We need a digging rover for the student lunar mining contest. It drives out over loose, abrasive moon-dust simulant, digs up the gravel that lies under it, leaves the sand behind and brings the gravel back to a bin. We build one this year and there won't be a second. A run is 15 minutes and should bring home 10 kg of gravel, stones of 15 mm and up. The gravel goes down to 400 mm below the surface. The bin's rim is 450 mm off the ground, and we can back right up to it.

The rules fix some things. At the start it has to sit inside 1,100 x 600 x 600 mm, and it may unfold after that. It may weigh 80 kg at most. One red button must kill every drive, and the judges must be able to read the energy used without opening anything. Energy counts in the score, so keep the drives to 330 W averaged over the run. We already own 22.2 V, 5 Ah packs and their chargers, so stay with those. It should drive at 0.4 m/s and pass over 100 mm rocks.

Parts and outside work should stay under about $15,000. The university shop has mills, lathes, a router, saws, a press brake, welding, printers and a small tumbler. Local firms do laser cutting, gears, anodising, heat treatment, castings, mouldings, extrusions and circuit boards, and the usual catalogues deliver in a week. Students will repair it between runs with hand tools, so think about that too.

## Design

**Getting 400 mm deep out of a 600 mm box**

The start box and the digging depth fight each other, so I settle them first. A bucket wheel with its axle above ground needs more than 400 mm radius, so over 800 mm across; it cannot start inside 600. A bucket ladder is long and thin. With pulleys 942 mm apart and buckets standing 76 mm out from the belt's middle plane, it is about 1,095 mm long and just lies flat in the box.

In use it stands at 55 degrees in front of the nose. A single hinge would be the cheap way to get it there. But the one point about which it could turn between those two poses lies some 110 mm below the frame, and about 100 mm underground once the frame is lowered. So the ladder hangs on a four-bar: 290 mm lower links, 422 mm upper links, and 172 degrees of swing.

The bin asks for height. With everything folded, the conveyor's head roller stands at 305 mm, under the 450 mm rim. A fixed frame therefore fails, and I put conveyor, ladder and electronics on a frame that rises 285 mm on the chassis. The same stroke lowers the ladder to dig. The ladder then feeds 565 mm along its own guides. Its tail pulley goes to 391 mm below ground, and the buckets reach 76 mm further, to about 465 mm.

**Lifting and feeding**

One lift screw a side would leave the guides to hold a nose-heavy frame: about 13 kg of ladder and guides, 0.58 m ahead of the middle, is 74 N m. I use four, one at each corner. I allow 58 kg for the frame with its load, or 570 N; the four drives are rated 500 N each. Ball screws would run easier, but they back-drive, and six of them would need six brakes. A Tr10x2 has a lead angle of 4 degrees against a friction angle of 8.5 at 0.15, so it holds by itself. The Tr14x4 feed screws, at 6 degrees, hold too at 0.15; at a greased 0.1 they may creep, so they must be tested under load, and braked if they do. Plain screws save money, as do dry polymer-lined guides instead of ball rails, which would also need bellows in this dust.

The feed guides have the hard life. I take 280 N across the ladder at its tail, 0.75 m from the middle of the sliders: 210 N m, or 105 N m a guide. Over sliders 139 mm apart the moment alone puts 755 N on each. By my estimate friction then eats 285 N of each screw's 450 N, which leaves about 330 N in all to push the buckets in.

The swing drive is rated 125 N m at the cross shaft. Lifting 13 kg on a level 290 mm link takes about 37 N m. The gearhead gives 60 N m, and the 17 to 78 spur stage makes 275 N m of that before losses. This motor alone has a brake: it must hold the ladder up, and gears do not lock.

**Digging, sieving and unloading**

The buckets are 2 mm 5052 sheet, cut, folded and welded, bolted to a bought lugged belt. At 20 N m and 1,650 degrees a second the head pulley takes 576 W and the belt runs at 1.3 m/s. The spoil is thrown off the head into the hopper, with no chute to clog. I estimate that only 35 to 40% gets there, about 0.06 kg/s; the rest falls back into the cut.

The hopper's floor is the sieve, a bought mesh belt with openings of about 10 mm. Ten kilograms of gravel at 1.5 kg/l lies some 70 mm deep on it. A tipping hopper would be simpler, but 560 mm of it tilted 40 degrees lifts its front 360 mm, through the cross tubes that carry the boxes. The belt instead runs almost level, climbs at 58 degrees with 27 mm flights, and drops the load over the tail.

**Wheels that hold their own drives**

The wheels are 330 mm in diameter and 100 mm wide. A 10,000 rpm motor on 100:1 alone would give 1.7 m/s and too little torque, so a 20 to 72 spur stage follows: 28 rpm, 0.48 m/s and 28 N m. That is 170 N at the rim, against 159 N of weight on each wheel of the loaded rover, so the wheels slip before the motors stall. The gears sit in the drum behind a printed case and a felt seal. One plate holds both the gearbox's boss and a bearing on the hub, so it alone sets the gear centres. If half the rover, 320 N, stands on a wheel's outer edge, the axle sees 24 N m at its 15 mm shoulder, or 73 MPa; tripled for the sharp shoulder, that is a third of tempered 42CrMo4's yield.

**A frame for one machine**

For a single rover, moulds and castings are out, and billet frames cost too much. Nearly all the structure is 25 x 25 x 1.5 mm 6061-T6 tube, sawn and drilled in jigs, joined by 2 mm laser-cut gussets and blind rivets. Welding would be quicker, but it softens T6 at exactly the corners that work hardest, and a student cannot drill out a weld. Bolts that cross such a tube pass through glued crush sleeves.

Blocks that carry screws and bearings are milled from 6061; shafts are turned or cut from steel bar; the large gears are hobbed from 7075. Rollers, pulleys, covers and camera mounts are printed in PETG. Hopper walls and box windows are polycarbonate. Motors, screws, guides, belts, bearings and controllers are bought. Most of the drives use the same 110 W motor on a 44.5 mm gearbox, in a few ratios, so few spares cover them.

**Power and cables**

Five minutes of digging at a budgeted 750 W and ten of driving and unloading at 120 W come to 83 Wh. One 111 Wh pack does that; a second feeds the computer and radio, so a stop does not cut the link. The two boxes stand either side of the folded ladder. The red button drops a contactor that feeds all thirteen controllers, and the swing brake shuts with it. The meters sit behind a clear window. One cable chain spans the lift, another the feed, and the leads to the ladder cross the link pins on their axes, so the swing bends them without pulling.

**Building and mending it**

The chassis comes first, then the wheels, then the frame with the conveyor already in it, lowered onto the chassis. Lift screws, swing drive, the complete digger and the wired boxes follow. One M6 screw in the axle's end takes off a wheel and lays its gears open, and every motor unplugs.

**Check against the brief**

- Start box: met, at 1,099.4 x 586 x 596 mm. The length has 0.6 mm to spare over the rivet heads, so it must be gauged, and the rails before they are riveted. Both belts must also be parked with care: a flight at the conveyor's head sticks out about 20 mm, and a bucket's corner at the ladder's head just under 1 mm. At the ladder's tail the belt can be tensioned only some 4 mm further before its buckets stick out in front. No wheel may stand on an 8 mm cleat, or the height is 604 mm.
- Mass: 55 kg estimated, against 80. To be weighed.
- Depth: met, 465 mm against 400.
- 10 kg a run: the hopper holds it, but the rate is to be tested. Five minutes at 0.06 kg/s is 18 kg of mixed spoil, so over half of it must be gravel. This is the weakest point and stays open: if the test falls short, the ladder's head needs a chute, which isn't in the model yet.
- Stones of 15 mm and up: met, with 10 mm openings.
- Bin: the flights pass 80 mm above the rim. I expect the gravel to land only some 50 mm behind the chassis, so the rover must back right up. To be tested.
- Speed: met on firm ground, 0.48 m/s at the motors' rated 24 V and about 0.44 on a 22.2 V pack. A tenth of slip in loose dust eats that margin, so it must be timed there.
- Rocks: met with the frame up, 120 mm under the cable clips. With the frame down there is less than 10 mm, so it must rise before it drives.
- 15 minutes at 330 W: not shown. At the rated cut digging draws 32 A and each feed 2 A, so 800 W, not 750, and 346 W in the mean. The digging current or time must come down until the meter shows 330 W.
- Stop button: met, by the contactor.
- Your packs: volts and charge suit, but the holders take 165 x 44 x 50 mm with a keyed plug. Please measure yours; the holders may have to change.
- Energy reading: met for the drives, missed for the whole. The computer's pack, about 7 Wh a run (1.2 A at 22.2 V), has no meter, and the model still lacks one. Before release its lead must get one that reads true at about 1 A, behind the far box's lid, which is clear as well; where it fits among the wiring has to be worked out.
- $15,000: not costed; parts and outside work must be priced before release. Riveted tube, plain screws, dry guides and one motor family serve it.
- Dust: the wheel gears are sealed, but the lift and feed screws run bare. Their wear is to be tested, with wipers on their nuts to follow if it shows; the feed leaves only 14 mm at full depth, too little for folded bellows.

design.py (build123d, millimetres) builds the pieces and their assembly, and ends with product, the parts list, where each made piece names the folder of its shop programs. Part 1 of 5:

FILE: design.py
"""Lunar regolith excavation rover: a wheeled chassis, a frame on four lift screws with a sieving conveyor
and a bucket ladder that swings out on a four-bar and feeds along two screws."""
import math
from collections import defaultdict
from contextlib import contextmanager

from build123d import *


X, Y, Z = Vector(1, 0, 0), Vector(0, 1, 0), Vector(0, 0, 1)
SIDES = (-1, 1)
CORNERS = [(sx, sy) for sx in SIDES for sy in SIDES]
UP = (Align.CENTER, Align.CENTER, Align.MIN)
DOWN = (Align.CENTER, Align.CENTER, Align.MAX)

# Stock and holes
TUBE, WALL = 25, 1.5
HALF = TUBE / 2
PLUG = 21.8  # spigot that enters a tube
SHEET, PLATE = 2, 5
RIVET = 4.1
CLEAR = {3: 3.4, 4: 4.5, 5: 5.5, 6: 6.6, 8: 9}
PILOT = 2.8  # for a 3.5 tapping screw
RUN = 0.04  # a journal's clearance
TIGHT = 0.02  # a ball bearing's seat, N7
SLIP = 0.03  # an oversize reamer, for ground bar or a ring that is glued in
EASE = 0.5  # lead-in chamfer
BREAK = 0.3  # chamfer on the cut edges of pieces that are too large to tumble
SLEEVES, GLUE = {5: (CLEAR[5], 8), 6: (CLEAR[6], 10)}, 0.1  # bore and outside of a tube's crush sleeves, and their seat's play

# Chassis
CHASSIS_END, RAIL_Y, RAIL_Z = 546, 160, 145  # with its end plates and their rivets the chassis stows inside 1,100
RAIL_TOP, RAIL_IN, RAIL_OUT = RAIL_Z + HALF, RAIL_Y - HALF, RAIL_Y + HALF
BEAM_X, BEAM_Z = CHASSIS_END - HALF, RAIL_Z + TUBE + SHEET
PLAN_RAIL_RIVETS, PLAN_BEAM_RIVETS, PLAN_ARM = (26, 52), (50, 75), 28.5  # from a corner's bolt
CORNER_PLATE_L, CORNER_PLATE_RIVETS = 30, (7, 23)  # from the corner
POST_X, POST_TOP, MID_POST_TOP = 460, 385, 360
POST_IN, OUTRIGGER_Z, OUTRIGGER_END = POST_X - HALF, POST_TOP - HALF, 250
BRACE_LEG = 155
BRACE_RIVETS = (-70, -25, 25, 70)  # from its middle
POST_RIVETS = (25, 70, 115, 160)  # above the rail
RAIL_RIVETS = (10, 60, 110)  # from the post
MID_RIVETS_X, MID_RIVETS_Z = (-20, 20), (180, 215)
ELBOW_RIVETS_Z, ELBOW_RIVETS_Y, NUT_BLOCK_BOLTS = (OUTRIGGER_Z, 347), (186, 202), (222, 241)
BACK_RIVET_Z, MAGNET_D, SHIM = 286, 8, 1
CHAIN_BOLTS_Z = (335, 350)
BIB_W, BIB_TOP, BIB_RIVETS = 140, 263, (-50, 0, 50)
RANGER_Y = 128

# Wheels
AXLE_X, WHEEL_R, WHEEL_OUT, WHEEL_W = 275, 165, 285, 100
RIM_T, DISC_T, SPOKES, SPOKE_W, SPOKE_ANGLE = 2, 3, 6, 33, 5
WINDOW_R, CLEAT_H, RIM_SEAM, RIM_RIVET_R = 149, 8, 0.2, 156
HUB_D, HUB_L, HUB_FLANGE, HUB_CIRCLE = 40, 85, 90, 76
WHEEL_MODULE, WHEEL_TEETH, WHEEL_PINION, WHEEL_GEAR_W = 1.5, 72, 20, 12
WHEEL_CENTRES = WHEEL_MODULE * (WHEEL_TEETH + WHEEL_PINION) / 2
MOUNT_T, MOUNT_BOLTS, MOUNT_POSTS, WHEEL_MOTOR_Y = 8, (-30, 30), (-36, 36), 250
CASE_SCREWS, CASE_WALL = ((-29, 14), (29, 14)), 2  # from the motor
WHEEL_HEX_L, WHEEL_GEAR_L, STEADY_D = 13, 22, 52
CREEP_RING, CREEP_GROOVE = (36, 2), (36.7, 2.5)  # an O-ring under the steady bearing, and its groove's diameter and width
SHIELD_R, SHIELD_T, SEAL_T, SEAL_GAP = 63, 1, 3, 2.7  # the gear case's felt seal and what it runs on
CASE_R, CASE_H = WHEEL_MODULE * (WHEEL_TEETH / 2 + 1) + 2, WHEEL_OUT - DISC_T - SHIELD_T - SEAL_GAP - WHEEL_MOTOR_Y - PLATE
HUB_FACE = WHEEL_OUT + DISC_T
INNER_BEARING_Y, OUTER_BEARING_Y, CREEP_RING_Y = HUB_FACE - HUB_L + 6, HUB_FACE - 9, WHEEL_MOTOR_Y + 2

# Gearmotors
GEARBOX, FACE_HOLE, HEX, SHOULDER, HEX_L = 44.5, 18, 12.7, 8, 18
HEX_PLAY = 0.05
GEARBOX_L = {1: 52, 2: 64, 4: 100}  # by stages
SWING_GEARBOX, BRAKE_L, BOSS_D = 60, 20, 19
SMALL_MOTOR, OFFLOAD_CAN, LARGE_MOTOR = (35, 38), (42, 60), (60, 58)
FACE_HOLES, ALL_FACE_HOLES = [(FACE_HOLE, FACE_HOLE), (-FACE_HOLE, -FACE_HOLE)], [(sx * FACE_HOLE, sy * FACE_HOLE) for sx, sy in CORNERS]
D_END, D_FLAT, D_DEPTH = 8, 3, 16  # a lead screw's driven end

# Lifting frame
PORTAL_X, FRAME_Y, LIFT_POST_Y = 500, 122.5, 187.5
PORTAL_IN, PORTAL_OUT = PORTAL_X - HALF, PORTAL_X + HALF
FRAME_IN, FRAME_OUT = FRAME_Y - HALF, FRAME_Y + HALF
LIFT_IN, LIFT_OUT = LIFT_POST_Y - HALF, LIFT_POST_Y + HALF
LOW_Z, MID_Z, TOP_Z = 322.5, 542.5, 650.5  # centres of the low beam, the middle beam and the top rail
CROSS_Z = TOP_Z + TUBE
BEARERS_X, BEARER_END, BOX_BOLTS_Y = (-385, 290), 285, (205, 235)
STAYS_X, STAY_T = (-215, 220), 5
CORNER_POST, CORNER_RAIL, CORNER_STUB = (12.5, 50), (45, 75), (36, 52)  # rivets of a corner gusset, from its corner
PORTAL_TOP_RIVETS, TIE_RIVETS, ARM_RIVETS = (FRAME_Y, 143, 163), (146, 164), (45, 70, 95)
PORTAL_ROW = range(567, 648, 20)
STUB_RIVETS_X, STUB_RIVET_Z = (-20, 0, 20), 344
CURTAIN_BOTTOM, CURTAIN_RIVETS = 451, (-80, 80)
SKID_X, SKID_RIVETS = 368, (-22, 22)

# Lifts
LIFT_DOWN, LIFT_UP, LIFT_LEAD = 285, 10, 2
FOOT_Z, FOOT_END, HEAD_Z, HEAD_T = 307.5, 275, 712, 10
SCREW_Y, ROD_Y, ROD_D = 230, 264, 8
FOOT_LOW, FOOT_HIGH, ROD_BOSS = 8, 16, 12
ROD_BOTTOM, ROD_TOP = FOOT_Z + HALF + FOOT_HIGH, HEAD_Z - ROD_BOSS
FOOT_RIVETS_Z, FOOT_RIVETS_Y = (FOOT_Z, 335, 362), (213, 235)
TRACK_H, TRACK_EAR = 15, 16  # a dry guide's height over all, and its carriage's outer holes
LIFT_TRACK, LIFT_TRACK_RIVETS = (325, 705), (342, 500, 680)
LIFT_STOP_D, LIFT_STOP_L = 8.5, 4.5  # inside a rail, under its top rivet
SWITCH_Z, SWITCH_EARS = 590, (-17, 17)
HEAD_PLUG, FOOT_PLUG, PLUG_SCREW, FOOT_SCREW = 22, 36, 12, 18  # spigots, and their screws from the tube's end
CAP_W, CAP_H, CAP_START, CAP_SCREW = 53, 70, 36, 43  # the last two from the gearbox's face

# Conveyor
MESH_W, MESH_T, MESH_PITCH, STRANDS, STRAND_W = 156, 6, 15.2, 11, 4.5
ROLLER_D, ROLLER_L, ROLLER_Z = 50, 140, 366
NOSE, CARRIERS_X, BEND_X, PROP_X, PROP_Z = (-460, 388), (-260, -66), 70, 150, 420
KNEE, DISCHARGE, DRUM_TEETH = (273, 590), (510, 590), 12  # they make the belt's way 153 links long
KNEE_TAKE_UP = (-9, 7)  # the knee roller's slots, which take up a whole link
WEAR_T, WEAR_H, WEAR_SEAT, WEAR_GRIP = 5, 20, 14, 0.08
HOLLOW_R, CLIMB = 60, 58
LOW_HOLLOW, HIGH_HOLLOW = (84, 454), (335, 502)
FLIGHTS, FLIGHT_W, FLIGHT_H, FIRST_FLIGHT = 17, 132, 27, -131
SHOE_Y = 71  # the shoes' inner faces: 3 clear of a flight when the belt has drifted 2 to its guide
CHEEK_OUT, STRIP_T, STRIP_Z, STRIP_X, STRIP_BOLT_Z = 85, 5, (402, 448), (-485, 82), 409
STRIP_RIVETS_X, STRIP_RIVET_Z, WALL_TOP = (-440, -300, -200, -130, -60, 25), 436, 585
SKIRTS_X, SKIRT_Z = ((-243, -105), (-49, 44)), 338  # the hopper walls reach down between the rollers
CHEEK_BOLTS_X = (320, 400)
KNEE_SCREWS_LOW, KNEE_SCREWS_UP = ((57, 414), (73, 414)), ((470, 122), (487, 122))  # the latter along and across the climb
KNEE_T, KNEE_SINK, INSERT_D = 10, 2.5, 6.4
WALL_SCREWS_UP, SHOE_SCREWS = ((520, 143), (575, 143)), (100, 124)

# Roller chain drives of both belts
CHAIN_PITCH, SPROCKET_TEETH, CHAIN_LINKS = 9.525, 17, 36
CHAIN_CENTRES = (CHAIN_LINKS - SPROCKET_TEETH) / 2 * CHAIN_PITCH
SPROCKET_R = CHAIN_PITCH / 2 / math.sin(math.pi / SPROCKET_TEETH)
CHAIN_LINE, HUB_PIN = 7, 14  # from a sprocket's back
COVER_W, COVER_H, COVER_SCREWS, COVER_SINK = 72, 24, (-10, 10), 3
SHAFT_D, JOURNAL_D, DRUM_PINS = 16, 12, (-28, 0, 28)
SMALL_PIN, PULLEY_PIN = (4, 28), (6, 50)  # spring pins; the long ones press 2 MPa on the head pulley at 20 N m, and its sprocket's small one shears first, at 67 N m

# Ladder, in its own axes: u up from the tail pulley, y across, w out of the belt's middle plane
SLOPE, PIVOT_W, PIVOT_A, PIVOT_B = 55, -50, 466, 790
U = Vector(math.cos(math.radians(SLOPE)), 0, math.sin(math.radians(SLOPE)))
W = U.cross(Y)
CRANK, LOWER_LINK, SWING = Vector(-290, 0, 710), 290, 172
TAIL = CRANK - X * LOWER_LINK - U * PIVOT_A - W * PIVOT_W
LADDER = Plane(TAIL, x_dir=U, z_dir=W).location
GUIDE_Y, GUIDE_W, GUIDE_U = 145, -22.5, (74, 900)
GUIDE_TOP, PIVOT_DROP, PIVOT_BOLTS, PIVOT_T = GUIDE_W + HALF, GUIDE_W - PIVOT_W, (-12, 12), 3
ANCHOR = Vector(-95, 0, TOP_Z + PIVOT_DROP)  # fixed pivot of the upper links
UPPER_PIN = TAIL + U * PIVOT_B + W * PIVOT_W
UPPER_LINK = (UPPER_PIN - ANCHOR).length
LINK_W, LINK_T, PIN_JOURNAL = 35, 15, 17
LOWER_LINK_Y, UPPER_LINK_Y = GUIDE_Y - HALF - PIVOT_T - 1.5, FRAME_IN - PIVOT_T - 1.5  # outer faces
SWING_MODULE, SWING_TEETH, SWING_PINION, SWING_GEAR_Y = 2, 78, 17, 100
SWING_CENTRES = SWING_MODULE * (SWING_TEETH + SWING_PINION) / 2
CRANK_D, CRANK_PIN, CRANK_PLATE_T, SWING_MOTOR_Y = 20, 8, 6, 74
CRANK_BOLTS = {-1: (-30, 30), 1: (-70, -30, 30, 120)}  # by side; the far plate takes the motor's torque
SWING_LEG, SWING_LEG_BOLTS, DOWEL = (32, 44), (-11, 11), 5  # the motor bracket's legs
ENCODER_D, ENCODER_T, ENCODER_SCREWS, ENCODER_HUB = 48, 12, ((-10, -32), (10, -32)), (36, 10)
REST_T, SWING_STOP_X = CRANK.Z - LINK_W / 2 - CROSS_Z - HALF, -140  # bumpers under the lower links at both ends of the swing
GEAR_W, GEAR_HUB_L, GEAR_PIN = 14, 30, 22
PLUNGE, PLUNGE_LEAD, FEED_W, FEED_MOTOR_U = 565, 4, 37, 886
GUIDE_WALL = 3
FEED_TRACK, FEED_TRACK_SCREW, FEED_TRACK_RIVETS = (83, 853), 120, range(180, 840, 60)  # the channel ends short of the foot, and sheds its grit there
FEED_FLOOR, FEED_H, FEED_BLOCK_L, FEED_RELIEF, FEED_HOLES = 3, 13, 50, 5.5, (0, 17)  # a dry guide's floor and height; its sliders' length, relief and tapped holes
FOOT_T, BLOCK_W, BLOCK_TOP, FOOT_HOLES_W = 16, 30, 52, (-17, 1, 15)
BRACKET_T, BRACKET_FOOT, BRACKET_BOLTS = 6, 30, (862, 874)
CARRIAGE_U, TOWERS, TRUSS_TOP = (653, 812), (20, 47), 23
FEED_BLOCKS_U, TONGUE_END, TONGUE_T, SCREW_SINK = (681, 820), 845, 9, 2
FEED_STOP_REACH = FEED_BLOCK_L / 2 + 3.5  # from a slider's middle to the screw whose head it meets
FEED_STOPS_U = (FEED_BLOCKS_U[0] - PLUNGE - FEED_STOP_REACH, FEED_BLOCKS_U[1] + FEED_STOP_REACH)
TOWER_R, TRUSS_DEPTH, SHELF_T = 12, 10, 3
TRUSS_POCKETS = ((690, 8, 1), (740, 11, -1), (755, 11, 1))  # u, half the base, and the way that the triangle points
STANDOFFS_U, STANDOFF_W, STANDOFF_D, FEED_SWITCHES_U = (663, 719, 779), 14, 14, (730, 130)
GUARD_W, GUARD_L, GUARD_TIP, GUARD_ANGLE = 34, 100, 18, 35
LUG_PITCH, PULLEY_LUGS, RUN_LUGS, FIRST_LUG, LUG_Y = 31.4, 9, 30, 20.5, (-12, 12)
HEAD_U, PULLEY_R, BELT_T, BELT_W = RUN_LUGS * LUG_PITCH, 43.5, 4, 100
LUGS = 2 * RUN_LUGS + PULLEY_LUGS
BUCKET_ROWS = (0, 5, 8, 11, 14, 17, 20, 24, *range(27, LUGS, 3))  # the splice lies in the first, longer gap
BUCKET_W, BUCKET_T, BUCKET_FLOOR, BUCKET_WALL = 120, 2, (-14, 11), 24  # floor and back wall, each up to the bend
BUCKET_RAKE, BUCKET_LAND = 10, 0.5  # the wall leans over the mouth just enough to keep the spoil in on the way up
SPINE_U, SPINE_H, SPINE_WALL = (135, 817), 50, 2
IDLERS_U, IDLER_Y, IDLER_W, IDLER_AXLE_D = (378, 571), 36, 10, 10
LUG_FLANGES_U, LUG_BOLT, LUG_BOLTS_W, JACK_Y = (182, 230), 20, (-11, 11), 31
SLIDER_T, SLIDER_H = TUBE - 2 * SPINE_WALL - 0.3, SPINE_H - 2 * SPINE_WALL - 0.3
SLIDER_END, TAKE_UP = 278, (-16, 3)
HEAD_PLATE_Y, HEAD_BOLT_U, HEAD_BOLTS_W, TAIL_FACE = 52, 805, (-15, 15), 52
TAIL_PIN_Y, TAIL_HUB_L, SPIGOT_D, NIP = 31, 40, 10, 0.15
TAIL_COLLAR = (SHAFT_D, 7.5)  # between the tail's two bearings, 0.2 shorter than their room

# Cable chains: width, height, bend radius
LIFT_CHAIN, LIFT_CHAIN_Y, LIFT_CHAIN_LOW = (50, 18, 40), 192, 265
FEED_CHAIN, FEED_CHAIN_Y, FEED_CHAIN_BOLTS = (35, 14, 40), 105, (-9.5, 9.5)
END_LINK, END_BOLT = 30, 8  # an end link's length, and the feed chain's bolts from its tip
FEED_CHAIN_FOOT, FEED_CHAIN_TILT, FEED_CHAIN_END = (GUIDE_U[0] - FOOT_T / 2, 33), 6, (744, -7)  # u and w of the fixed end, its slope, and the moving end
FEED_LOOP = (FEED_CHAIN_END[0] + END_LINK - END_BOLT, FEED_CHAIN_END[1] + FEED_CHAIN[2])
SHELF_W, SHELF_SCREWS_U, SHELF_SCREW_W = FEED_CHAIN_END[1] + FEED_CHAIN[1] / 2, (706, 732), 9

# Electronics boxes, in their own axes: from the front, the back wall and the floor
BOX_X, BOX_Y, BOX_Z = -400, 192, CROSS_Z + HALF
BOX_L, BOX_D, BOX_H, STEP_X, STEP_H = 768, 82, 177, 588, 128
TAB, TAB_RIVET, TAB_RIVETS_Y, LIP, LIP_SCREW, EDGING = 18, 11, (14, 41, 68), 16, 9.5, 14
LID_SCREWS_X, STEP_SCREW_X = (20, 205, 395, 570, 748), 748
GASKET, LID_GAP, RIVET_NUT = 1.5, 1, 5.1  # the rivet nuts' flanges stop a lid with the foam squeezed by a third
GLANDS, SOCKETS, SOCKET_SCREWS = ((25, 144), (52, 53), (52, 29)), ((52, 124), (52, 85)), (-13, 13)
FLOOR_GLANDS = ((314, 20), (314, 48), (340, 20), (340, 48), (134, 42))
FRONT_ENTRIES = {-1: ("Gland", "Loom socket", "Loom socket"), 1: ("Gland", "Split gland", "Loom socket")}  # what sits in those holes, by side
FLOOR_ENTRIES = {-1: ("Twin gland", *["Loom socket"] * 4), 1: ("Gland", "Loom socket", "Loom socket", "Split gland", "Loom socket")}
ENTRY_D, TWIN_D, ENTRY_IN, LOOM_OUT = 16, 20, 8, 26
END_LAP, LAP_RIVETS = 62, [(715, z) for z in (20, 157)]
CHARGE_AT = (30, 32)  # in the rear end
CONTROLLER, CAGE_SCREWS = (70, 35, 25.5), (-23, 23)
CONTROLLER_SEATS = [("floor", 75, 42), ("floor", 262, 42), ("roof", 75, 42), ("roof", 290, 42), ("back", 75, 60), ("back", 75, 118), ("back", 300, 64)]
BATTERY, BATTERY_AT, BATTERY_CAP, BATTERY_PAD = (165, 44, 50), (442, 46), 20, 3
BATTERY_PLUG, BATTERY_PLUG_Z = (14, 22, 11), 31
FUSE_BLOCK_AT, CONTACTOR_AT, COMPUTER_AT, RADIO_AT, STOP_AT = (420, 112), (525, 43), (680, 95), (560, 120), (685, 35)
BOARD_POST = 10
BOARD, BOARD_T, BOARD_AT, BOARD_HOLES = (90, 60), 1.6, (188, 90), [(x, y) for x in (-40, 40) for y in (-25, 25)]
BOARD_PLUGS = {"supply": (37, 14), "coil": (37, 1), "stop": (37, -12), "range": (8, -23), "link": (-37, 8), "bus": (-37, -11)}
METER_AT, METERS_Z, METER_SCREWS = (683, 49), (24, 70), (-30, 30)
MAIN_FUSE_AT, FUSE_COVER, CHAIN_HANGER_AT = (190, 42), (76, 56, 48), (400, 12)
LINE_FUSE_AT, LINE_FUSE_L = (488, 57, 95), 28
BREAKERS_AT = {-1: (36, 84), 1: (62, 84)}  # in the boxes' rear ends, 160 from the nearest cleat with the frame down
BREAKER, ROCKER, BREAKER_SCREWS = (64, 20, 40), (32, 16), (-26, 26)
CLIP_T, CLIP_W, CLIP_LEG, CLIP_GRIP = 1.2, 10, 8, 2.6  # nylon P-clips: band, and the screw's distance from the cable and its grip
STAY_CLIPS_Z, RAIL_CLIP_X, BOX_CLIP_AT = (587, 627), -340, (240, 19)  # their screws
ANCHOR_CLIP_X, LINK_CLIPS, GUIDE_CLIP_U = -42, {"foot": 90, "head": round(UPPER_LINK) - 90}, 170  # on the leads' way to the ladder
LADDER_LOOMS = (6, 12)  # across the near feed's lead, and the far one with the digging motor's four
CHASSIS_CLIPS_X, BEAM_CLIP_Y, CLIP_OFFSET = (140, 450), 62, 7  # under a tube the screws stand off its middle
SIDE_CAMERA_X, POWER_PLUG_L, MOTOR_PLUG, DIGGING_PLUG = 177, 56, (36, 16, 10), (40, 24, 10)
CAMERA_D, CAMERA_L, CAMERA_TILT, CAMERA_BACK = 61, 26, 30, (-9.5, -38.5)  # its back's centre, behind and below the bolt's head; it passes 6 behind the front plate
CAMERA_MOUNT_W, CAMERA_HOOK = 56, 33


# Shapes that many pieces share

def holes(d, spots, way=Z, depth=None):
    """Drills at each spot: right through along way, or depth deep behind the spot."""
    if spots := [Plane(Vector(s), z_dir=way) for s in spots]:
        with Locations(*spots):
            Cylinder(d / 2, depth or 400, align=DOWN if depth else Align.CENTER, mode=Mode.SUBTRACT)


def cone(d, top, spot, way=Z):
    """A 90 degree countersink or lead-in, top across at the face, on a hole of d."""
    with Locations(Plane(Vector(spot), z_dir=way)):
        Cone(d / 2, top / 2, (top - d) / 2, align=DOWN, mode=Mode.SUBTRACT)


def seat_bore(d, spot, way=Z, depth=None):
    """A reamed or bored seat that opens toward way at spot, with its lead-in."""
    holes(d, [spot], way, depth)
    cone(d, d + 2 * EASE, spot, way)


def slab(x, y, z, mode=Mode.ADD):
    """A box between two values on each axis."""
    with Locations((sum(x) / 2, sum(y) / 2, sum(z) / 2)):
        Box(*(abs(b - a) for a, b in (x, y, z)), mode=mode)


def outline(points, r=0):
    """A flat figure through points, its corners rounded by r or by a point's third number."""
    face = Face(Wire.make_polygon([p[:2] for p in points]))
    face = face if face.normal_at().Z > 0 else -face
    for p in points:
        if radius := p[2] if len(p) > 2 else r:
            face = face.fillet_2d(radius, [face.vertices().sort_by_distance(p[:2])[0]])
    return face


def oblong(x, y, r=0):
    return outline([(x[0], y[0]), (x[1], y[0]), (x[1], y[1]), (x[0], y[1])], r)


def blank(figure, t, windows=()):
    """A plate of t about z = 0."""
    extrude(figure, amount=t / 2, both=True)
    for window in windows:
        extrude(window, amount=t, both=True, mode=Mode.SUBTRACT)


def spun(points, mode=Mode.ADD):
    """A turned body from its (radius, z) outline."""
    revolve(Plane.XZ * outline(points), Axis.Z, mode=mode)


def stepped(*steps, start=0, ease=EASE):
    """A shaft of (diameter, length) steps up from start, each outer corner chamfered."""
    points, z = [(0, start)], start
    for k, (d, length) in enumerate(steps):
        low = ease * (k == 0 or steps[k - 1][0] < d)
        high = ease * (k == len(steps) - 1 or steps[k + 1][0] < d)
        points += [(d / 2 - low, z), (d / 2, z + low), (d / 2, z + length - high), (d / 2 - high, z + length)]
        z += length
    spun([*dict.fromkeys(points), (0, z)])


def flange(a, b, out, up, leg, t, angle=90):
    """Folds a sheet's edge a to b (on its inside face), which runs on along out, toward up; the inside radius is t."""
    with BuildSketch(mode=Mode.PRIVATE) as section:
        with BuildLine():
            inner, outer = (CenterArc((0, t), r, -90, angle) for r in (t, 2 * t))
            run = (inner % 1) * leg
            Polyline(inner @ 1, inner @ 1 + run, outer @ 1 + run, outer @ 1)
            Line(inner @ 0, outer @ 0)
        make_face()
    edge = Vector(b) - Vector(a)
    extrude(Plane(a, x_dir=out, z_dir=out.cross(up)) * section.face(), amount=edge.length, dir=edge.normalized())


def tube(length, start=0, side=(), top=(), side_slots=(), top_slots=(), clips=(), height=TUBE, wall=WALL):
    """Tube along x. Holes (d, stations) and slots (from, to, width) pass both walls, side along y and top along z; stations count from start.
    Where d is one of SLEEVES, one wall is opened for that sleeve. clips are the stations of P-clips under it."""
    with BuildPart() as piece:
        with BuildSketch(Plane.YZ):
            Rectangle(TUBE, height)
            Rectangle(TUBE - 2 * wall, height - 2 * wall, mode=Mode.SUBTRACT)
        extrude(amount=length)
        for way, rows, slots, plane in ((Y, side, side_slots, Plane.XZ), (Z, top, top_slots, Plane.XY)):
            for d, stations in rows:
                spots = [X * (s - start) for s in stations]
                if d in SLEEVES.values():
                    d, outside = d
                    holes(outside + GLUE, [s - way * HALF for s in spots], -way, wall)
                holes(d, spots, way)
            if slots:
                with BuildSketch(plane):
                    for a, b, width in slots:
                        with Locations(((a + b) / 2 - start, 0)):
                            SlotOverall(b - a, width)
                extrude(amount=height, both=True, mode=Mode.SUBTRACT)
        holes(PILOT, [(s - start, -CLIP_OFFSET, -height / 2) for s in clips], -Z, wall)
    return piece.part


def sleeve(d, bore, length):
    with BuildPart() as piece:
        Cylinder(d / 2, length, align=UP)
        holes(bore, [(0, 0)])
    return piece.part


def polar(r, degrees):
    return Vector(r, 0).rotate(Axis.Z, degrees)


def teeth(module, count):
    """A spur gear's outline, 20 degree involute with 0.1 of backlash, a tooth on +x."""
    pitch = module * count / 2
    base, root, tip = pitch * math.cos(math.radians(20)), pitch - 1.25 * module, pitch + module
    roll = lambda r: math.degrees(math.tan(a := math.acos(min(base / r, 1))) - a)
    half = lambda r: 90 / count - math.degrees(0.05 / pitch) + roll(pitch) - roll(r)
    foot = max(base, root + 0.3 * module)
    radii, edges = (foot, (foot + tip) / 2, tip), []
    for turn in (360 * k / count for k in range(count)):
        rise, fall = ([polar(r, turn + s * half(r)) for r in radii] for s in SIDES)
        gap = 360 / count - 2 * half(foot)
        floor = [polar(root, turn + half(foot) + gap * f) for f in (0.15, 0.85)]
        edges += [Edge.make_three_point_arc(*rise), Edge.make_three_point_arc(rise[2], polar(tip, turn), fall[2]), Edge.make_three_point_arc(*fall[::-1])]
        edges += Wire.make_polygon([fall[0], *floor, polar(foot, turn + 360 / count - half(foot))], close=False).edges()
    return Face(Wire(edges))


def spoke_windows(count, spoke, inner, outer, r, tip=None):
    """The openings between straight spokes, the first spoke on +x."""
    with BuildSketch(mode=Mode.PRIVATE) as ring:
        Circle(outer)
        if inner:
            Circle(inner, mode=Mode.SUBTRACT)
        with PolarLocations(outer / 2, count):
            Rectangle(outer + 2, spoke, mode=Mode.SUBTRACT)
    tipped = [f.fillet_2d(tip or r, f.vertices().sort_by_distance((0, 0, 0))[:-2]) for f in ring.faces()]
    return [f.fillet_2d(r, f.vertices().sort_by_distance((0, 0, 0))[-2:]) for f in tipped]


def track(wheels, grow=0):
    """The closed line round wheels (x, y, r), clockwise; a negative r is a hollow bend. grow moves it outward."""
    centres, radii = [Vector(w[:2]) for w in wheels], [w[2] + grow for w in wheels]
    normals, edges = [], []
    for k in range(len(wheels)):
        reach = centres[(k + 1) % len(wheels)] - centres[k]
        lean = math.acos((radii[k] - radii[(k + 1) % len(wheels)]) / reach.length)
        normals.append(reach.normalized().rotate(Axis.Z, math.degrees(lean)))
    for k, (centre, r, normal) in enumerate(zip(centres, radii, normals)):
        before, following = normals[k - 1], (k + 1) % len(wheels)
        edges.append(Edge.make_tangent_arc(centre + before * r, before.rotate(Axis.Z, -90), centre + normal * r))
        edges.append(Edge.make_line(centre + normal * r, centres[following] + normal * radii[following]))
    return edges


def station(edges, distance):
    """The place at a distance along a line: x along it, z out to its left."""
    distance %= sum(e.length for e in edges)
    for edge in edges:
        if distance <= edge.length:
            along = edge.tangent_at(distance / edge.length)
            return Plane(edge.position_at(distance / edge.length), x_dir=along, z_dir=along.rotate(Axis.Z, 90)).location
        distance -= edge.length


def band(wheels, inner, outer):
    """The strip between two lines round the same wheels."""
    return Face(Wire(track(wheels, outer)), [Wire(track(wheels, inner))])


def climb(along, across):
    """A point (x, z) given along and across the conveyor's climb."""
    return tuple(Vector(along, across).rotate(Axis.Z, CLIMB))[:2]


# Chassis

def make_chassis_rail():
    mirrored = lambda stations: [s * x for x in stations for s in SIDES]
    rivets = mirrored([*(POST_IN - a for a in RAIL_RIVETS), POST_X, *(CHASSIS_END - a for a in CORNER_PLATE_RIVETS)])
    return tube(2 * CHASSIS_END, -CHASSIS_END, side=[(RIVET, [*rivets, *MID_RIVETS_X]), (SLEEVES[6], mirrored(AXLE_X + x for x in MOUNT_BOLTS))],
                top=[(RIVET, mirrored(BEAM_X - a for a in PLAN_RAIL_RIVETS)), (SLEEVES[6], (-BEAM_X, BEAM_X))], clips=mirrored(CHASSIS_CLIPS_X))


def make_chassis_beam():
    return tube(2 * RAIL_OUT, -RAIL_OUT, side=[(RIVET, [*BIB_RIVETS, *(s * (RAIL_OUT - a) for a in CORNER_PLATE_RIVETS for s in SIDES)])],
                top=[(RIVET, [s * (RAIL_Y - a) for a in PLAN_BEAM_RIVETS for s in SIDES]), (SLEEVES[6], (-RAIL_Y, RAIL_Y)), (SLEEVES[5], (-RANGER_Y, RANGER_Y))],
                side_slots=[(-132, -102, 13), (102, 132, 13)], clips=(-BEAM_CLIP_Y, BEAM_CLIP_Y))


def make_chassis_post():
    return tube(POST_TOP - RAIL_TOP, RAIL_TOP, side=[(RIVET, [RAIL_TOP + b for b in POST_RIVETS])], top=[(RIVET, (*ELBOW_RIVETS_Z, BACK_RIVET_Z))])


def make_middle_post():
    return tube(MID_POST_TOP - RAIL_TOP, RAIL_TOP, side=[(RIVET, MID_RIVETS_Z), (SLEEVES[5], CHAIN_BOLTS_Z)])


def make_outrigger():
    return tube(OUTRIGGER_END - RAIL_OUT, RAIL_OUT, side=[(RIVET, ELBOW_RIVETS_Y), (SLEEVES[6], NUT_BLOCK_BOLTS)])  # its M5 screws float, so that a nut block finds its place on the rail


def make_brace():
    half = BRACE_LEG / math.sqrt(2)
    with BuildPart() as piece:
        extrude(Plane.XZ * outline([(-half + HALF, -HALF), (half - HALF, -HALF), (half + HALF, HALF), (-half - HALF, HALF)]), amount=HALF, both=True)
        Box(4 * half, TUBE - 2 * WALL, TUBE - 2 * WALL, mode=Mode.SUBTRACT)
        holes(RIVET, [(x, 0, 0) for x in BRACE_RIVETS], Y)
    return piece.part


def crush_sleeve(size):
    """Goes in from outside through one wall, stands on the other, and ends flush."""
    bore, outside = SLEEVES[size]
    with BuildPart() as piece:
        stepped((outside, TUBE - WALL), ease=0.3)
        holes(bore, [(0, 0)])
    return piece.part


def make_plan_gusset():
    """Lies between a rail and a beam, and keeps the chassis square when it turns on the spot; x runs along the rail, y along the beam."""
    rail, beam, inner = PLAN_RAIL_RIVETS[1] + 8, PLAN_BEAM_RIVETS[1] + 9, PLAN_ARM - HALF
    with BuildPart() as piece:
        blank(outline([(-HALF, -HALF), (rail, -HALF), (rail, inner), (inner, inner, 6), (inner, beam), (-HALF, beam)], 2), SHEET)
        holes(CLEAR[6], [(0, 0)])
        holes(9, [(0, RAIL_Y - RANGER_Y)])
        holes(RIVET, [*((a, 0) for a in PLAN_RAIL_RIVETS), *((0, b) for b in PLAN_BEAM_RIVETS)])
    return piece.part


def make_corner_plate():
    """Riveted to the side of one tube at a corner; its frame stops the end of the other."""
    middle = BEAM_Z - RAIL_Z
    with BuildPart() as piece:
        blank(outline([(0, -HALF), (CORNER_PLATE_L, -HALF), (CORNER_PLATE_L, HALF), (TUBE, HALF), (TUBE, middle + HALF), (0, middle + HALF)], 1), SHEET,
              [oblong((3, TUBE - 3), (middle + 3 - HALF, middle + HALF - 3), 1)])
        holes(RIVET, [(a, 0) for a in CORNER_PLATE_RIVETS])
    return piece.part


POST_STRAP_RIVETS = [(0, b) for b in (-HALF, *POST_RIVETS[:3])]


def make_post_strap():
    with BuildPart() as piece:
        blank(oblong((-HALF, HALF), (-TUBE, POST_RIVETS[2] + HALF), 2), SHEET)
        holes(RIVET, POST_STRAP_RIVETS)
    return piece.part


CHASSIS_GUSSET_RIVETS = [*((-HALF, b) for b in POST_RIVETS), *((a, -HALF) for a in RAIL_RIVETS),
                         *((BRACE_LEG / 2 + s / math.sqrt(2), BRACE_LEG / 2 - s / math.sqrt(2)) for s in BRACE_RIVETS)]


def make_chassis_gusset():
    far, near = (round(BRACE_LEG + s * HALF * math.sqrt(2)) for s in (1, -1))
    with BuildPart() as piece:
        blank(outline([(-TUBE, -TUBE), (far, -TUBE), (far, 0), (0, far), (-TUBE, far)], 3), SHEET, [outline([(0, 0), (near, 0), (0, near)], 8)])
        holes(RIVET, CHASSIS_GUSSET_RIVETS)
        holes(CLEAR[6], [(POST_IN - AXLE_X - MOUNT_BOLTS[1], -HALF)])
    return piece.part


MIDDLE_GUSSET_RIVETS = [*((x, 0) for x in MID_RIVETS_X), *((0, z - RAIL_Z) for z in MID_RIVETS_Z)]


def make_middle_gusset():
    with BuildPart() as piece:
        blank(outline([(-32, -HALF), (32, -HALF), (32, HALF), (HALF, 90), (-HALF, 90), (-32, HALF)], 3), SHEET)
        holes(RIVET, MIDDLE_GUSSET_RIVETS)
    return piece.part


def elbow(arm, leg):
    """An L of two tube widths about the crossing of their centre lines."""
    return outline([(-HALF, -HALF), (arm, -HALF), (arm, HALF), (HALF, HALF), (HALF, leg), (-HALF, leg)], 2)


OUTRIGGER_GUSSET_RIVETS = [*((0, OUTRIGGER_Z - z) for z in ELBOW_RIVETS_Z), *((y - RAIL_Y, 0) for y in ELBOW_RIVETS_Y)]


def make_outrigger_gusset():
    with BuildPart() as piece:
        blank(elbow(OUTRIGGER_END - RAIL_Y, 37), SHEET)
        holes(RIVET, OUTRIGGER_GUSSET_RIVETS)
        holes(CLEAR[6], [(y - RAIL_Y, 0) for y in NUT_BLOCK_BOLTS])
    return piece.part


BACK_GUSSET_RIVETS = [*OUTRIGGER_GUSSET_RIVETS, (0, OUTRIGGER_Z - BACK_RIVET_Z)]
LIFT_MAGNET_Z = SWITCH_Z - LIFT_DOWN


def make_back_gusset():
    """With the gusset on the other face it takes the twist that the lead nut puts on an outrigger."""
    with BuildPart() as piece:
        blank(elbow(LIFT_OUT + TRACK_H - 2 - RAIL_Y, OUTRIGGER_Z - BACK_RIVET_Z + 10), SHEET)
        holes(RIVET, BACK_GUSSET_RIVETS)
        holes(MAGNET_D + 0.2, [(0, OUTRIGGER_Z - LIFT_MAGNET_Z)])
    return piece.part


def make_front_plate():
    with BuildPart() as piece:
        blank(oblong((-BIB_W / 2, BIB_W / 2), (-10, BIB_TOP - BEAM_Z), 2), SHEET)
        holes(RIVET, [(y, 0) for y in BIB_RIVETS])
    return piece.part


# Wheels

def make_wheel_rim():
    with BuildPart() as piece:
        Cylinder(WHEEL_R, WHEEL_W, align=DOWN)
        holes(2 * (WHEEL_R - RIM_T), [(0, 0)])
        chamfer(piece.edges().filter_by(GeomType.CIRCLE), BREAK)
        slab((0, 2 * WHEEL_R), (-RIM_SEAM / 2, RIM_SEAM / 2), (-WHEEL_W, 0), Mode.SUBTRACT)  # butt seam, welded
    return piece.part


HUB_SCREWS = [polar(HUB_CIRCLE / 2, 360 * k / SPOKES) for k in range(SPOKES)]
RIM_RIVETS = [polar(RIM_RIVET_R, 360 * k / SPOKES) for k in range(SPOKES)]


def make_wheel_disc(broken=True):
    with BuildPart() as piece:
        blank(Face(Wire.make_circle(WHEEL_R - RIM_T)), DISC_T, spoke_windows(SPOKES, SPOKE_W, 0, WINDOW_R, 22, 24))
        if broken:
            chamfer([edge for face in piece.faces().filter_by(Plane.XY) for window in face.inner_wires() for edge in window.edges()], BREAK)
        holes(HUB_D + 0.2, [(0, 0)])
        holes(CLEAR[5], HUB_SCREWS)
        holes(RIVET, RIM_RIVETS)
    return piece.part


def make_rim_lug():
    """Welded inside the rim behind a spoke's end; the disc rests on it and is riveted to it."""
    with BuildPart() as piece:
        blank(oblong((RIM_RIVET_R - 8, WHEEL_R + 5), (-10, 10), 3), SHEET)
        Cylinder(WHEEL_R - RIM_T, 2 * SHEET, mode=Mode.INTERSECT)
        holes(RIVET, [(RIM_RIVET_R, 0)])
    return piece.part


def make_cleat():
    with BuildPart() as piece:
        blank(oblong((0, CLEAT_H), (-WHEEL_W / 2, WHEEL_W / 2)), SHEET)
    return piece.part


def make_wheel_hub(grooved=True):
    """It slides into the steady bearing, whose inner ring an O-ring turns with it: one screw takes the wheel off, and lays its drive open."""
    with BuildPart() as piece:
        stepped((HUB_D - RUN, HUB_L - DISC_T), (HUB_FLANGE, DISC_T), start=-HUB_L)
        holes(28, [(0, 0)])
        for face, way, depth in ((0, Z, 9), (-HUB_L, -Z, 15)):  # seats of two 6002, the inner one behind a felt ring
            seat_bore(32 - TIGHT, (0, 0, face), way, depth)
        if grooved:
            low, high = (CREEP_RING_Y - HUB_FACE + s * CREEP_GROOVE[1] / 2 for s in SIDES)
            spun([(CREEP_GROOVE[0] / 2, low), (HUB_D / 2, low), (HUB_D / 2, high), (CREEP_GROOVE[0] / 2, high)], Mode.SUBTRACT)
        holes(CLEAR[5], HUB_SCREWS)
    return piece.part


def make_wheel_gear():
    with BuildPart() as piece:
        extrude(teeth(WHEEL_MODULE, WHEEL_TEETH), amount=WHEEL_GEAR_W)
        Cylinder(44, WHEEL_GEAR_L, align=UP)
        holes(92, [(0, 0, 0)], -Z, 8)
        seat_bore(HUB_D, (0, 0, WHEEL_GEAR_L))
        holes(5, HUB_SCREWS)
    return piece.part


def make_gear_shield():
    with BuildPart() as piece:
        blank(Face(Wire.make_circle(SHIELD_R)), SHIELD_T)
        holes(HUB_D + 0.2, [(0, 0)])
        holes(CLEAR[5], HUB_SCREWS)
    return piece.part


def make_gear_seal():
    return sleeve(2 * SHIELD_R, 2 * CASE_R, SEAL_T)


def pinion(module, count, width):
    with BuildPart() as piece:
        extrude(teeth(module, count), amount=width)
        with BuildSketch():
            RegularPolygon((HEX + HEX_PLAY) / 2, 6, major_radius=False)  # for a 12.7 hexagon shaft
        extrude(amount=width, mode=Mode.SUBTRACT)
    return piece.part


def make_wheel_pinion():
    return pinion(WHEEL_MODULE, WHEEL_PINION, WHEEL_HEX_L)


def make_wheel_axle():
    seat = INNER_BEARING_Y - RAIL_OUT - MOUNT_T
    length = HUB_FACE - 0.3 - RAIL_OUT - MOUNT_T
    with BuildPart() as piece:
        stepped((30, 6), (19, seat - 6), (15, length - seat))
        holes(8, [(0, 0, 0)], -Z, 23)
        holes(6, [(0, 0, length)], Z, 19)
    return piece.part


def make_bearing_spacer():
    return sleeve(20, 15.5, OUTER_BEARING_Y - INNER_BEARING_Y - 9)


def make_felt_ring():
    return sleeve(32, 19, 5)


def make_wheel_mount():
    low, high = RAIL_Z - HALF - WHEEL_R, WHEEL_CENTRES + 10
    with BuildPart() as piece:
        blank(outline([(-40, low), (40, low), (47, high), (21, high), (21, WHEEL_CENTRES - 42, 18), (-21, WHEEL_CENTRES - 42, 18), (-21, high), (-47, high)], 4), MOUNT_T)
        holes(CLEAR[6], [(x, RAIL_Z - WHEEL_R) for x in MOUNT_BOLTS])
        holes(8, [(x, WHEEL_CENTRES) for x in MOUNT_POSTS])  # the posts' M6 screws float, and leave the gears' centres to the motor plate
        holes(8.4, [(0, 0)])
        cone(8.4, 18, (0, 0, -MOUNT_T / 2), -Z)
    return piece.part


def gearbox_seat(x=0, y=0, pilot=BOSS_D + 0.5):
    """The pilot and four face screws of a gearbox."""
    holes(pilot, [(x, y)])
    holes(CLEAR[5], [(x + a, y + b) for a, b in ALL_FACE_HOLES])


def make_wheel_motor_plate():
    """Holds the gearbox by its boss and rides on the wheel's hub, so that it alone sets the gears' centres and takes the force between them."""
    reach, low = MOUNT_POSTS[1] + 9, -WHEEL_CENTRES - STEADY_D / 2 - 6
    with BuildPart() as piece:
        blank(outline([(-reach, -9), (-29, low, 28), (29, low, 28), (reach, -9), (reach, 12), (24, 26), (-24, 26), (-reach, 12)], 5), PLATE)
        gearbox_seat(pilot=BOSS_D)
        seat_bore(STEADY_D - TIGHT, (0, -WHEEL_CENTRES, -PLATE / 2), -Z)  # for a flanged 6808
        holes(CLEAR[6], [(x, 0) for x in MOUNT_POSTS])
        holes(3.8, CASE_SCREWS)
    return piece.part


def make_gear_case():
    """Shuts in a wheel's spur stage: it stands on the motor plate, and a felt ring on its rim runs on the gear shield."""
    small, wall = WHEEL_MODULE * (WHEEL_PINION / 2 + 1) + 2, CASE_R + CASE_WALL
    motor, boss = (0, WHEEL_CENTRES), WHEEL_CENTRES + CASE_SCREWS[0][1]
    heads = [(x, WHEEL_CENTRES + y, 0) for x, y in ALL_FACE_HOLES]
    with BuildPart() as piece:
        spun([(0, 0), (wall, 0), (wall, CASE_H - 6), (SHIELD_R, CASE_H - 2), (SHIELD_R, CASE_H), (0, CASE_H)])
        with Locations(motor):
            Cylinder(small + CASE_WALL, CASE_H, align=UP)
        extrude(oblong((CASE_SCREWS[0][0] - 5, CASE_SCREWS[1][0] + 5), (boss - 5, boss + 5), 4), amount=12)
        with Locations(*heads):
            Cylinder(7.5, 6, align=UP)
        holes(2 * CASE_R, [(0, 0, CASE_H)], Z, CASE_H - CASE_WALL)
        holes(2 * small, [(*motor, 0)], -Z, CASE_H - 1.7)
        holes(STEADY_D + 1, [(0, 0)])
        holes(10.5, heads, -Z, 3.5)
        holes(PILOT, [(x, boss, 0) for x, _ in CASE_SCREWS], -Z, 10)
    return piece.part


def make_wheel_motor_post():
    length = WHEEL_MOTOR_Y - RAIL_OUT - MOUNT_T
    with BuildPart() as piece:
        stepped((18, length))
        holes(6, [(0, 0, 0)], -Z, 16)
        holes(6, [(0, 0, length)], Z, 16)
        holes(5, [(0, 0, length / 2)], Y)  # for a tommy bar
    return piece.part


# Lifting frame

def make_inner_post():
    low, top = LOW_Z - HALF, TOP_Z + HALF
    return tube(top - low, low, side=[(RIVET, [*(low + b for b in CORNER_POST), *(top - b for b in CORNER_POST)])],
                top=[(RIVET, (MID_Z, *PORTAL_ROW))], top_slots=[(316, 338, 16), (352, 374, 12)])


def make_lift_post():
    low = FOOT_Z - HALF
    return tube(HEAD_Z - low, low, side=[(RIVET, LIFT_TRACK_RIVETS), (PILOT, [SWITCH_Z + z for z in SWITCH_EARS])],
                top=[(RIVET, (*FOOT_RIVETS_Z, MID_Z, *PORTAL_ROW, CROSS_Z)), (CLEAR[5], [HEAD_Z - PLUG_SCREW])], top_slots=[(380, 520, 14)])


def make_top_beam():
    return tube(2 * LIFT_IN, -LIFT_IN, side=[(RIVET, [s * y for y in PORTAL_TOP_RIVETS for s in SIDES])])


def make_middle_beam():
    return tube(2 * FRAME_IN, -FRAME_IN, side=[(RIVET, [*(s * y for y in ARM_RIVETS for s in SIDES), *CURTAIN_RIVETS]), (SLEEVES[5], [0])])


def make_tie():
    return tube(LIFT_IN - FRAME_OUT, FRAME_OUT, side=[(RIVET, TIE_RIVETS)])


CORNER_STATIONS = [s * (PORTAL_OUT - a) for a in CORNER_RAIL for s in SIDES]
STUBS_X = (*CARRIERS_X, BEND_X, PROP_X)

def make_low_beam():
    return tube(2 * PORTAL_IN, -PORTAL_IN, side=[(RIVET, [*CORNER_STATIONS, *(x + a for x in STUBS_X for a in STUB_RIVETS_X)]), (SLEEVES[5], STAYS_X)],
                top=[(RIVET, [SKID_X + x for x in SKID_RIVETS])], side_slots=[(-405, -315, 13), (-188, -112, 13), (255, 415, 13)])


def make_skid():
    with BuildPart() as piece:
        extrude(Plane.XZ * outline([(-40, 0), (40, 0), (40, 6), (32, 14), (-32, 14), (-40, 6)]), amount=HALF, both=True)
        holes(RIVET, [(x, 0) for x in SKID_RIVETS])
        holes(11, [(x, 0, 14) for x in SKID_RIVETS], Z, 14 - STRIP_T - SHEET + WALL)
    return piece.part


def make_top_rail():
    return tube(2 * PORTAL_IN, -PORTAL_IN, top=[(SLEEVES[5], [*BEARERS_X, SWING_STOP_X])],
                side=[(RIVET, CORNER_STATIONS), (SLEEVES[5], [*STAYS_X, *CHEEK_BOLTS_X, SIDE_CAMERA_X, *(ANCHOR.X + x for x in PIVOT_BOLTS)]),
                      (SLEEVES[6], [CRANK.X + x for x in CRANK_BOLTS[1]]), (PILOT, [RAIL_CLIP_X, ANCHOR_CLIP_X])])


def make_bearer():
    return tube(2 * BEARER_END, -BEARER_END, top=[(SLEEVES[5], [s * y for y in (FRAME_Y, *BOX_BOLTS_Y) for s in SIDES])])


def make_stay():
    with BuildPart() as piece:
        slab((-10, TOP_Z - LOW_Z + 10), (-HALF, HALF), (-STAY_T / 2, STAY_T / 2))
        holes(CLEAR[5], [(0, 0), (TOP_Z - LOW_Z, 0)])
        holes(4, [(z - LOW_Z, 0) for z in STAY_CLIPS_Z])
    return piece.part


def stub(top, rivets, bolts):
    return tube(top - LOW_Z - HALF, LOW_Z + HALF, side=[(RIVET, rivets), (SLEEVES[5], bolts)])


def make_nose_stub():
    return stub(418, [LOW_Z - HALF + b for b in CORNER_STUB], (NOSE[1], STRIP_BOLT_Z))


def make_roller_stub():
    return stub(418, [STUB_RIVET_Z], (ROLLER_Z, STRIP_BOLT_Z))


def make_bend_stub():
    return stub(386, [STUB_RIVET_Z], [ROLLER_Z])


def make_knee_stub():
    return stub(438, [STUB_RIVET_Z], (ROLLER_Z, PROP_Z))


STUB_GUSSET_RIVETS = [*((x, 0) for x in STUB_RIVETS_X), (0, STUB_RIVET_Z - LOW_Z)]


def make_stub_gusset():
    with BuildPart() as piece:
        blank(outline([(-30, -HALF), (30, -HALF), (30, HALF), (HALF, HALF), (HALF, 57), (-HALF, 57), (-HALF, HALF), (-30, HALF)], 3), SHEET)
        holes(RIVET, STUB_GUSSET_RIVETS)
        holes(CLEAR[5], [(0, ROLLER_Z - LOW_Z)])
    return piece.part


CORNER_RIVETS = [*((HALF, b) for b in CORNER_POST), *((a, HALF) for a in CORNER_RAIL)]
NOSE_RIVETS = [(PORTAL_OUT + NOSE[0], b) for b in CORNER_STUB]


def make_corner_gusset():
    with BuildPart() as piece:
        blank(outline([(0, 0), (87, 0), (87, TUBE), (65, 62), (0, 62)], 3), SHEET)
        holes(RIVET, CORNER_RIVETS + NOSE_RIVETS)
    return piece.part


def portal_points(points):
    """Points (y, z) of a portal, from the middle of its tie."""
    return [(y - (FRAME_OUT + LIFT_IN) / 2, z - MID_Z) for y, z in points]


def post_points(inner, outer):
    """Holes of the rows in the inner post and in the lift post, by their numbers."""
    return portal_points([*((FRAME_Y, PORTAL_ROW[k]) for k in inner), *((LIFT_POST_Y, PORTAL_ROW[k]) for k in outer)])


# Each lift post is forked between two gussets, which close its tie into a box: that carries the traction's 14 N m a corner to the inner post.
PORTAL_RIVETS = portal_points([*((y, CROSS_Z) for y in (*PORTAL_TOP_RIVETS, LIFT_POST_Y)), *((y, MID_Z) for y in (FRAME_Y, *TIE_RIVETS, LIFT_POST_Y))])
RING_RIVETS, NOTCHED_RIVETS = PORTAL_RIVETS + post_points((2, 4), [2]), PORTAL_RIVETS + post_points((0, 2), (1, 3))
PORTAL_ARM_RIVETS = portal_points((y, MID_Z) for y in ARM_RIVETS)


def ring_gusset(arm):
    """Lies on a portal's outer face; at the front an arm holds the middle beam."""
    low, sill, lintel, top = MID_Z - HALF, MID_Z + HALF, CROSS_Z - HALF, CROSS_Z + HALF
    corner = [(FRAME_IN, sill), (35, sill), (35, low)] if arm else [(FRAME_IN, low)]
    with BuildPart() as piece:
        blank(outline(portal_points([(LIFT_OUT, low), (LIFT_OUT, top), (FRAME_IN, top), *corner]), 3), SHEET,
              [outline(portal_points([(FRAME_OUT, sill), (LIFT_IN, sill), (LIFT_IN, lintel), (FRAME_OUT, lintel)]), 4)])
        holes(RIVET, PORTAL_RIVETS + PORTAL_ARM_RIVETS * arm + post_points(range(5), range(5)))
    return piece.part


def make_front_portal_gusset():
    return ring_gusset(arm=True)


def make_tail_portal_gusset():
    return ring_gusset(arm=False)


def make_rear_portal_gusset():
    """Notched round the top rail, on the rear portal's inner face; the same piece backs the front portal."""
    low, sill, lintel, top, notch = MID_Z - HALF, MID_Z + HALF, CROSS_Z - HALF + 1, CROSS_Z + HALF, TOP_Z - HALF - 3
    with BuildPart() as piece:
        blank(outline(portal_points([(FRAME_IN, low), (LIFT_OUT, low), (LIFT_OUT, top), (FRAME_IN, top), (FRAME_IN, lintel), (LIFT_IN, lintel),
                                     (LIFT_IN, sill), (FRAME_OUT - 1, sill), (FRAME_OUT - 1, notch), (FRAME_IN, notch)]), 3), SHEET)
        holes(RIVET, PORTAL_RIVETS + post_points(range(4), range(5)))
    return piece.part


# Lifts; each block's origin lies on the screw, its x points to the robot's side

def make_lift_foot():
    return tube(FOOT_END - LIFT_OUT, LIFT_OUT, side=[(RIVET, FOOT_RIVETS_Y)], top=[(SLEEVES[5], [ROD_Y])])


FOOT_GUSSET_RIVETS = [*((0, z - FOOT_Z) for z in FOOT_RIVETS_Z), *((y - LIFT_POST_Y, 0) for y in FOOT_RIVETS_Y)]


def make_foot_gusset():
    with BuildPart() as piece:
        blank(elbow(58, 67), SHEET)
        holes(RIVET, FOOT_GUSSET_RIVETS)
    return piece.part


def make_lift_foot_block():
    rod = ROD_Y - SCREW_Y
    with BuildPart() as piece:
        extrude(oblong((-11, rod + 11), (-11, 11), 2), amount=FOOT_HIGH)
        slab((-12, rod - 11), (-12, 12), (FOOT_LOW, FOOT_HIGH), Mode.SUBTRACT)
        seat_bore(10, (0, 0, FOOT_LOW))
        holes(CLEAR[5], [(rod, 0)])
    return piece.part


def make_lift_head_block():
    post, rod = LIFT_POST_Y - SCREW_Y, ROD_Y - SCREW_Y
    with BuildPart() as piece:
        extrude(oblong((post - HALF, rod + 11), (-24, 24), 2), amount=HEAD_T + ROD_BOSS, dir=-Z)
        slab((post - TUBE, rod - 10), (-25, 25), (-HEAD_T - ROD_BOSS, -HEAD_T), Mode.SUBTRACT)
        extrude(Plane.XY.offset(-HEAD_T) * oblong((post - PLUG / 2, post + PLUG / 2), (-PLUG / 2, PLUG / 2), 2), amount=HEAD_PLUG, dir=-Z)
        chamfer(piece.edges().group_by(Axis.Z)[0], 2 * EASE)
        gearbox_seat(pilot=BOSS_D)
        seat_bore(22 + SLIP, (0, 0, -HEAD_T), -Z, 7)  # a 608 slides in and is glued
        holes(CLEAR[5], [(rod, 0)])
        holes(5, [(post, 0, -HEAD_T - PLUG_SCREW)], Y)
    return piece.part


def make_lift_nut_block():
    inner, end, tube_face = LIFT_OUT + TRACK_H - SCREW_Y, FOOT_END - SCREW_Y, POST_X + HALF + SHIM - PORTAL_X
    cheek = OUTRIGGER_END + 3.5 - SCREW_Y
    with BuildPart() as piece:
        blank(outline([(inner, tube_face), (cheek, tube_face, 3.2), (cheek, tube_face - TUBE), (end, tube_face - TUBE), (end, 11.5),
                       (inner + 6, 11.5, 3.2), (inner + 6, TRACK_EAR + 8), (inner, TRACK_EAR + 8)], 1), TUBE)
        holes(16, [(0, 0)])  # M16 x 1.5 for the lead nut
        seat_bore(10, (ROD_Y - SCREW_Y, 0, HALF))
        holes(5, [(y - SCREW_Y, tube_face, 0) for y in NUT_BLOCK_BOLTS], -Y, 16)
        holes(CLEAR[4], [(inner, TRACK_EAR + 3, z) for z in (-7, 7)], -X, 6)
    return piece.part


def make_lift_shim():
    """Fills what the riveted frames leave between an outrigger and its nut block; it is picked at assembly, from 0.5 to 2 thick."""
    with BuildPart() as piece:
        blank(oblong((LIFT_OUT + TRACK_H - SCREW_Y, OUTRIGGER_END - SCREW_Y), (-HALF, HALF), 1), SHIM)
        holes(CLEAR[6], [(y - SCREW_Y, 0) for y in NUT_BLOCK_BOLTS])
    return piece.part


def make_lift_stop():
    """The slider meets it when the frame sinks past its range, before the front camera reaches the chassis."""
    return sleeve(LIFT_STOP_D, RIVET, LIFT_STOP_L)


def make_lift_rod():
    length = ROD_TOP - ROD_BOTTOM
    with BuildPart() as piece:
        stepped((ROD_D, length), ease=0.3)
        holes(5, [(0, 0, 0)], -Z, 13)
        holes(5, [(0, 0, length)], Z, 13)
    return piece.part


def make_motor_cap():
    room = GEARBOX / 2 + 0.3
    with BuildPart() as piece:
        extrude(oblong((-CAP_W / 2, CAP_W / 2), (-CAP_W / 2, CAP_W / 2), 6), amount=CAP_H)
        chamfer(piece.edges().group_by(Axis.Z)[-1], 3)
        fillet(piece.edges().group_by(Axis.Z)[-3], 5)
        extrude(oblong((-room, room), (-room, room), 1), amount=CAP_H - 4, mode=Mode.SUBTRACT)
        slab((15, CAP_W), (-7, 7), (0, 30), Mode.SUBTRACT)  # cable way
        holes(CLEAR[3], [(-CAP_W / 2, y, CAP_SCREW - CAP_START) for y in (-12, 12)], -X, 6)
    return piece.part


# Conveyor; flat pieces are drawn in x and z of the robot

MESH_R, DRUM_R = (ROLLER_D + MESH_T) / 2, MESH_PITCH / 2 / math.sin(math.pi / DRUM_TEETH)
MESH_WHEELS = [(*NOSE, MESH_R), (*LOW_HOLLOW, -HOLLOW_R), (*KNEE, MESH_R), (*DISCHARGE, DRUM_R),
               (*HIGH_HOLLOW, -HOLLOW_R), (BEND_X, ROLLER_Z, MESH_R), (CARRIERS_X[0], ROLLER_Z, MESH_R)]
MESH_LINE = track(MESH_WHEELS)
MESH_L = sum(e.length for e in MESH_LINE)
MESH_RODS = round(MESH_L / MESH_PITCH)
STRAND_STEP = (MESH_W - STRAND_W) / (STRANDS - 1)
OFFLOAD_MOTOR = (DISCHARGE[0] - CHAIN_CENTRES, DISCHARGE[1])
SHOE_HOLES = [Vector(HIGH_HOLLOW) + polar(HOLLOW_R - 12, a) for a in SHOE_SCREWS]


def about(origin, points):
    return [(p[0] - origin[0], p[1] - origin[1], *p[2:]) for p in map(tuple, points)]


def make_roller():
    with BuildPart() as piece:
        stepped((ROLLER_D, ROLLER_L), start=-ROLLER_L / 2)
        holes(12, [(0, 0)])  # reamed for a bush at each end
    return piece.part


def make_discharge_roller():
    r = DRUM_R - MESH_T / 2
    with BuildPart() as piece:
        for lane in (-2.5, -0.5, 0.5, 2.5):  # rings of teeth that enter the mesh
            spun([(0, lane * STRAND_STEP - 4.5), (r, lane * STRAND_STEP - 4.5), (r + 4, lane * STRAND_STEP - 0.5), (r + 4, lane * STRAND_STEP + 4.5), (0, lane * STRAND_STEP + 4.5)])
        with PolarLocations(r + 2, DRUM_TEETH):
            Box(8, 8, ROLLER_L, mode=Mode.SUBTRACT)
        stepped((2 * r, ROLLER_L), start=-ROLLER_L / 2)
        holes(SHAFT_D, [(0, 0)])
        holes(SMALL_PIN[0], [(0, 0, z) for z in DRUM_PINS], X)  # three cross pins, sunk from both sides
        for s in SIDES:
            holes(5, [(s * 65, 0, z) for z in DRUM_PINS], X * s, 50)
    return piece.part


def roller_pin(reach, seat=0):
    shoulder = reach - ROLLER_L / 2 - 1.5
    with BuildPart() as piece:
        stepped((16, shoulder - seat), *[(WEAR_SEAT + WEAR_GRIP, seat)] * (seat > 0), (10 - RUN, 13), ease=0.3)
        holes(5, [(0, 0, 0)], -Z, 17)
    return piece.part


def make_roller_pin():
    return roller_pin(FRAME_IN, WEAR_T)


LOW_ROLLERS = {"nose roller": NOSE, "first carrier": (CARRIERS_X[0], ROLLER_Z), "second carrier": (CARRIERS_X[1], ROLLER_Z), "bend roller": (BEND_X, ROLLER_Z)}


def make_wear_strip():
    """Carries an edge of the loaded belt; the pins of the four low rollers are pressed into it."""
    start, end = MESH_LINE[1] @ 0, MESH_LINE[1] @ 1
    top = lambda x, below=0: (x, start.Y + (end.Y - start.Y) * (x - start.X) / (end.X - start.X) - MESH_T / 2 - 0.2 - below)
    (nose_x, nose_z), eye = NOSE, WEAR_SEAT / 2 + 5
    lugs = [p for x in (BEND_X, *CARRIERS_X[::-1]) for p in (top(x + 2 * eye, WEAR_H), (x + eye, ROLLER_Z - eye), (x - eye, ROLLER_Z - eye), top(x - 2 * eye, WEAR_H))]
    edge = [(nose_x - eye, nose_z - eye), (nose_x - eye, nose_z + eye), top(nose_x + eye), top(BEND_X + eye), *lugs[1:], top(nose_x + 3 * eye, WEAR_H), (nose_x + eye, nose_z - eye)]
    with BuildPart() as piece:
        blank(outline(about(NOSE, edge), 6), WEAR_T)
        holes(WEAR_SEAT, about(NOSE, LOW_ROLLERS.values()))
    return piece.part


def make_knee_pin():
    return roller_pin(CHEEK_OUT - PLATE)


def head_shaft(inside, pin):
    """Lies between two flanged bearings whose plates stand inside from the middle; the long journal takes a sprocket."""
    body, long = 2 * (inside - 1.5), 1.5 + SHOULDER + HEX_L
    with BuildPart() as piece:
        stepped((JOURNAL_D, 8), (SHAFT_D, body), (JOURNAL_D, long), start=-body / 2 - 8)
        holes(pin, [(0, 0, z) for z in DRUM_PINS], X)
        holes(SMALL_PIN[0], [(0, 0, inside + SHOULDER + HUB_PIN)], X)
    return piece.part
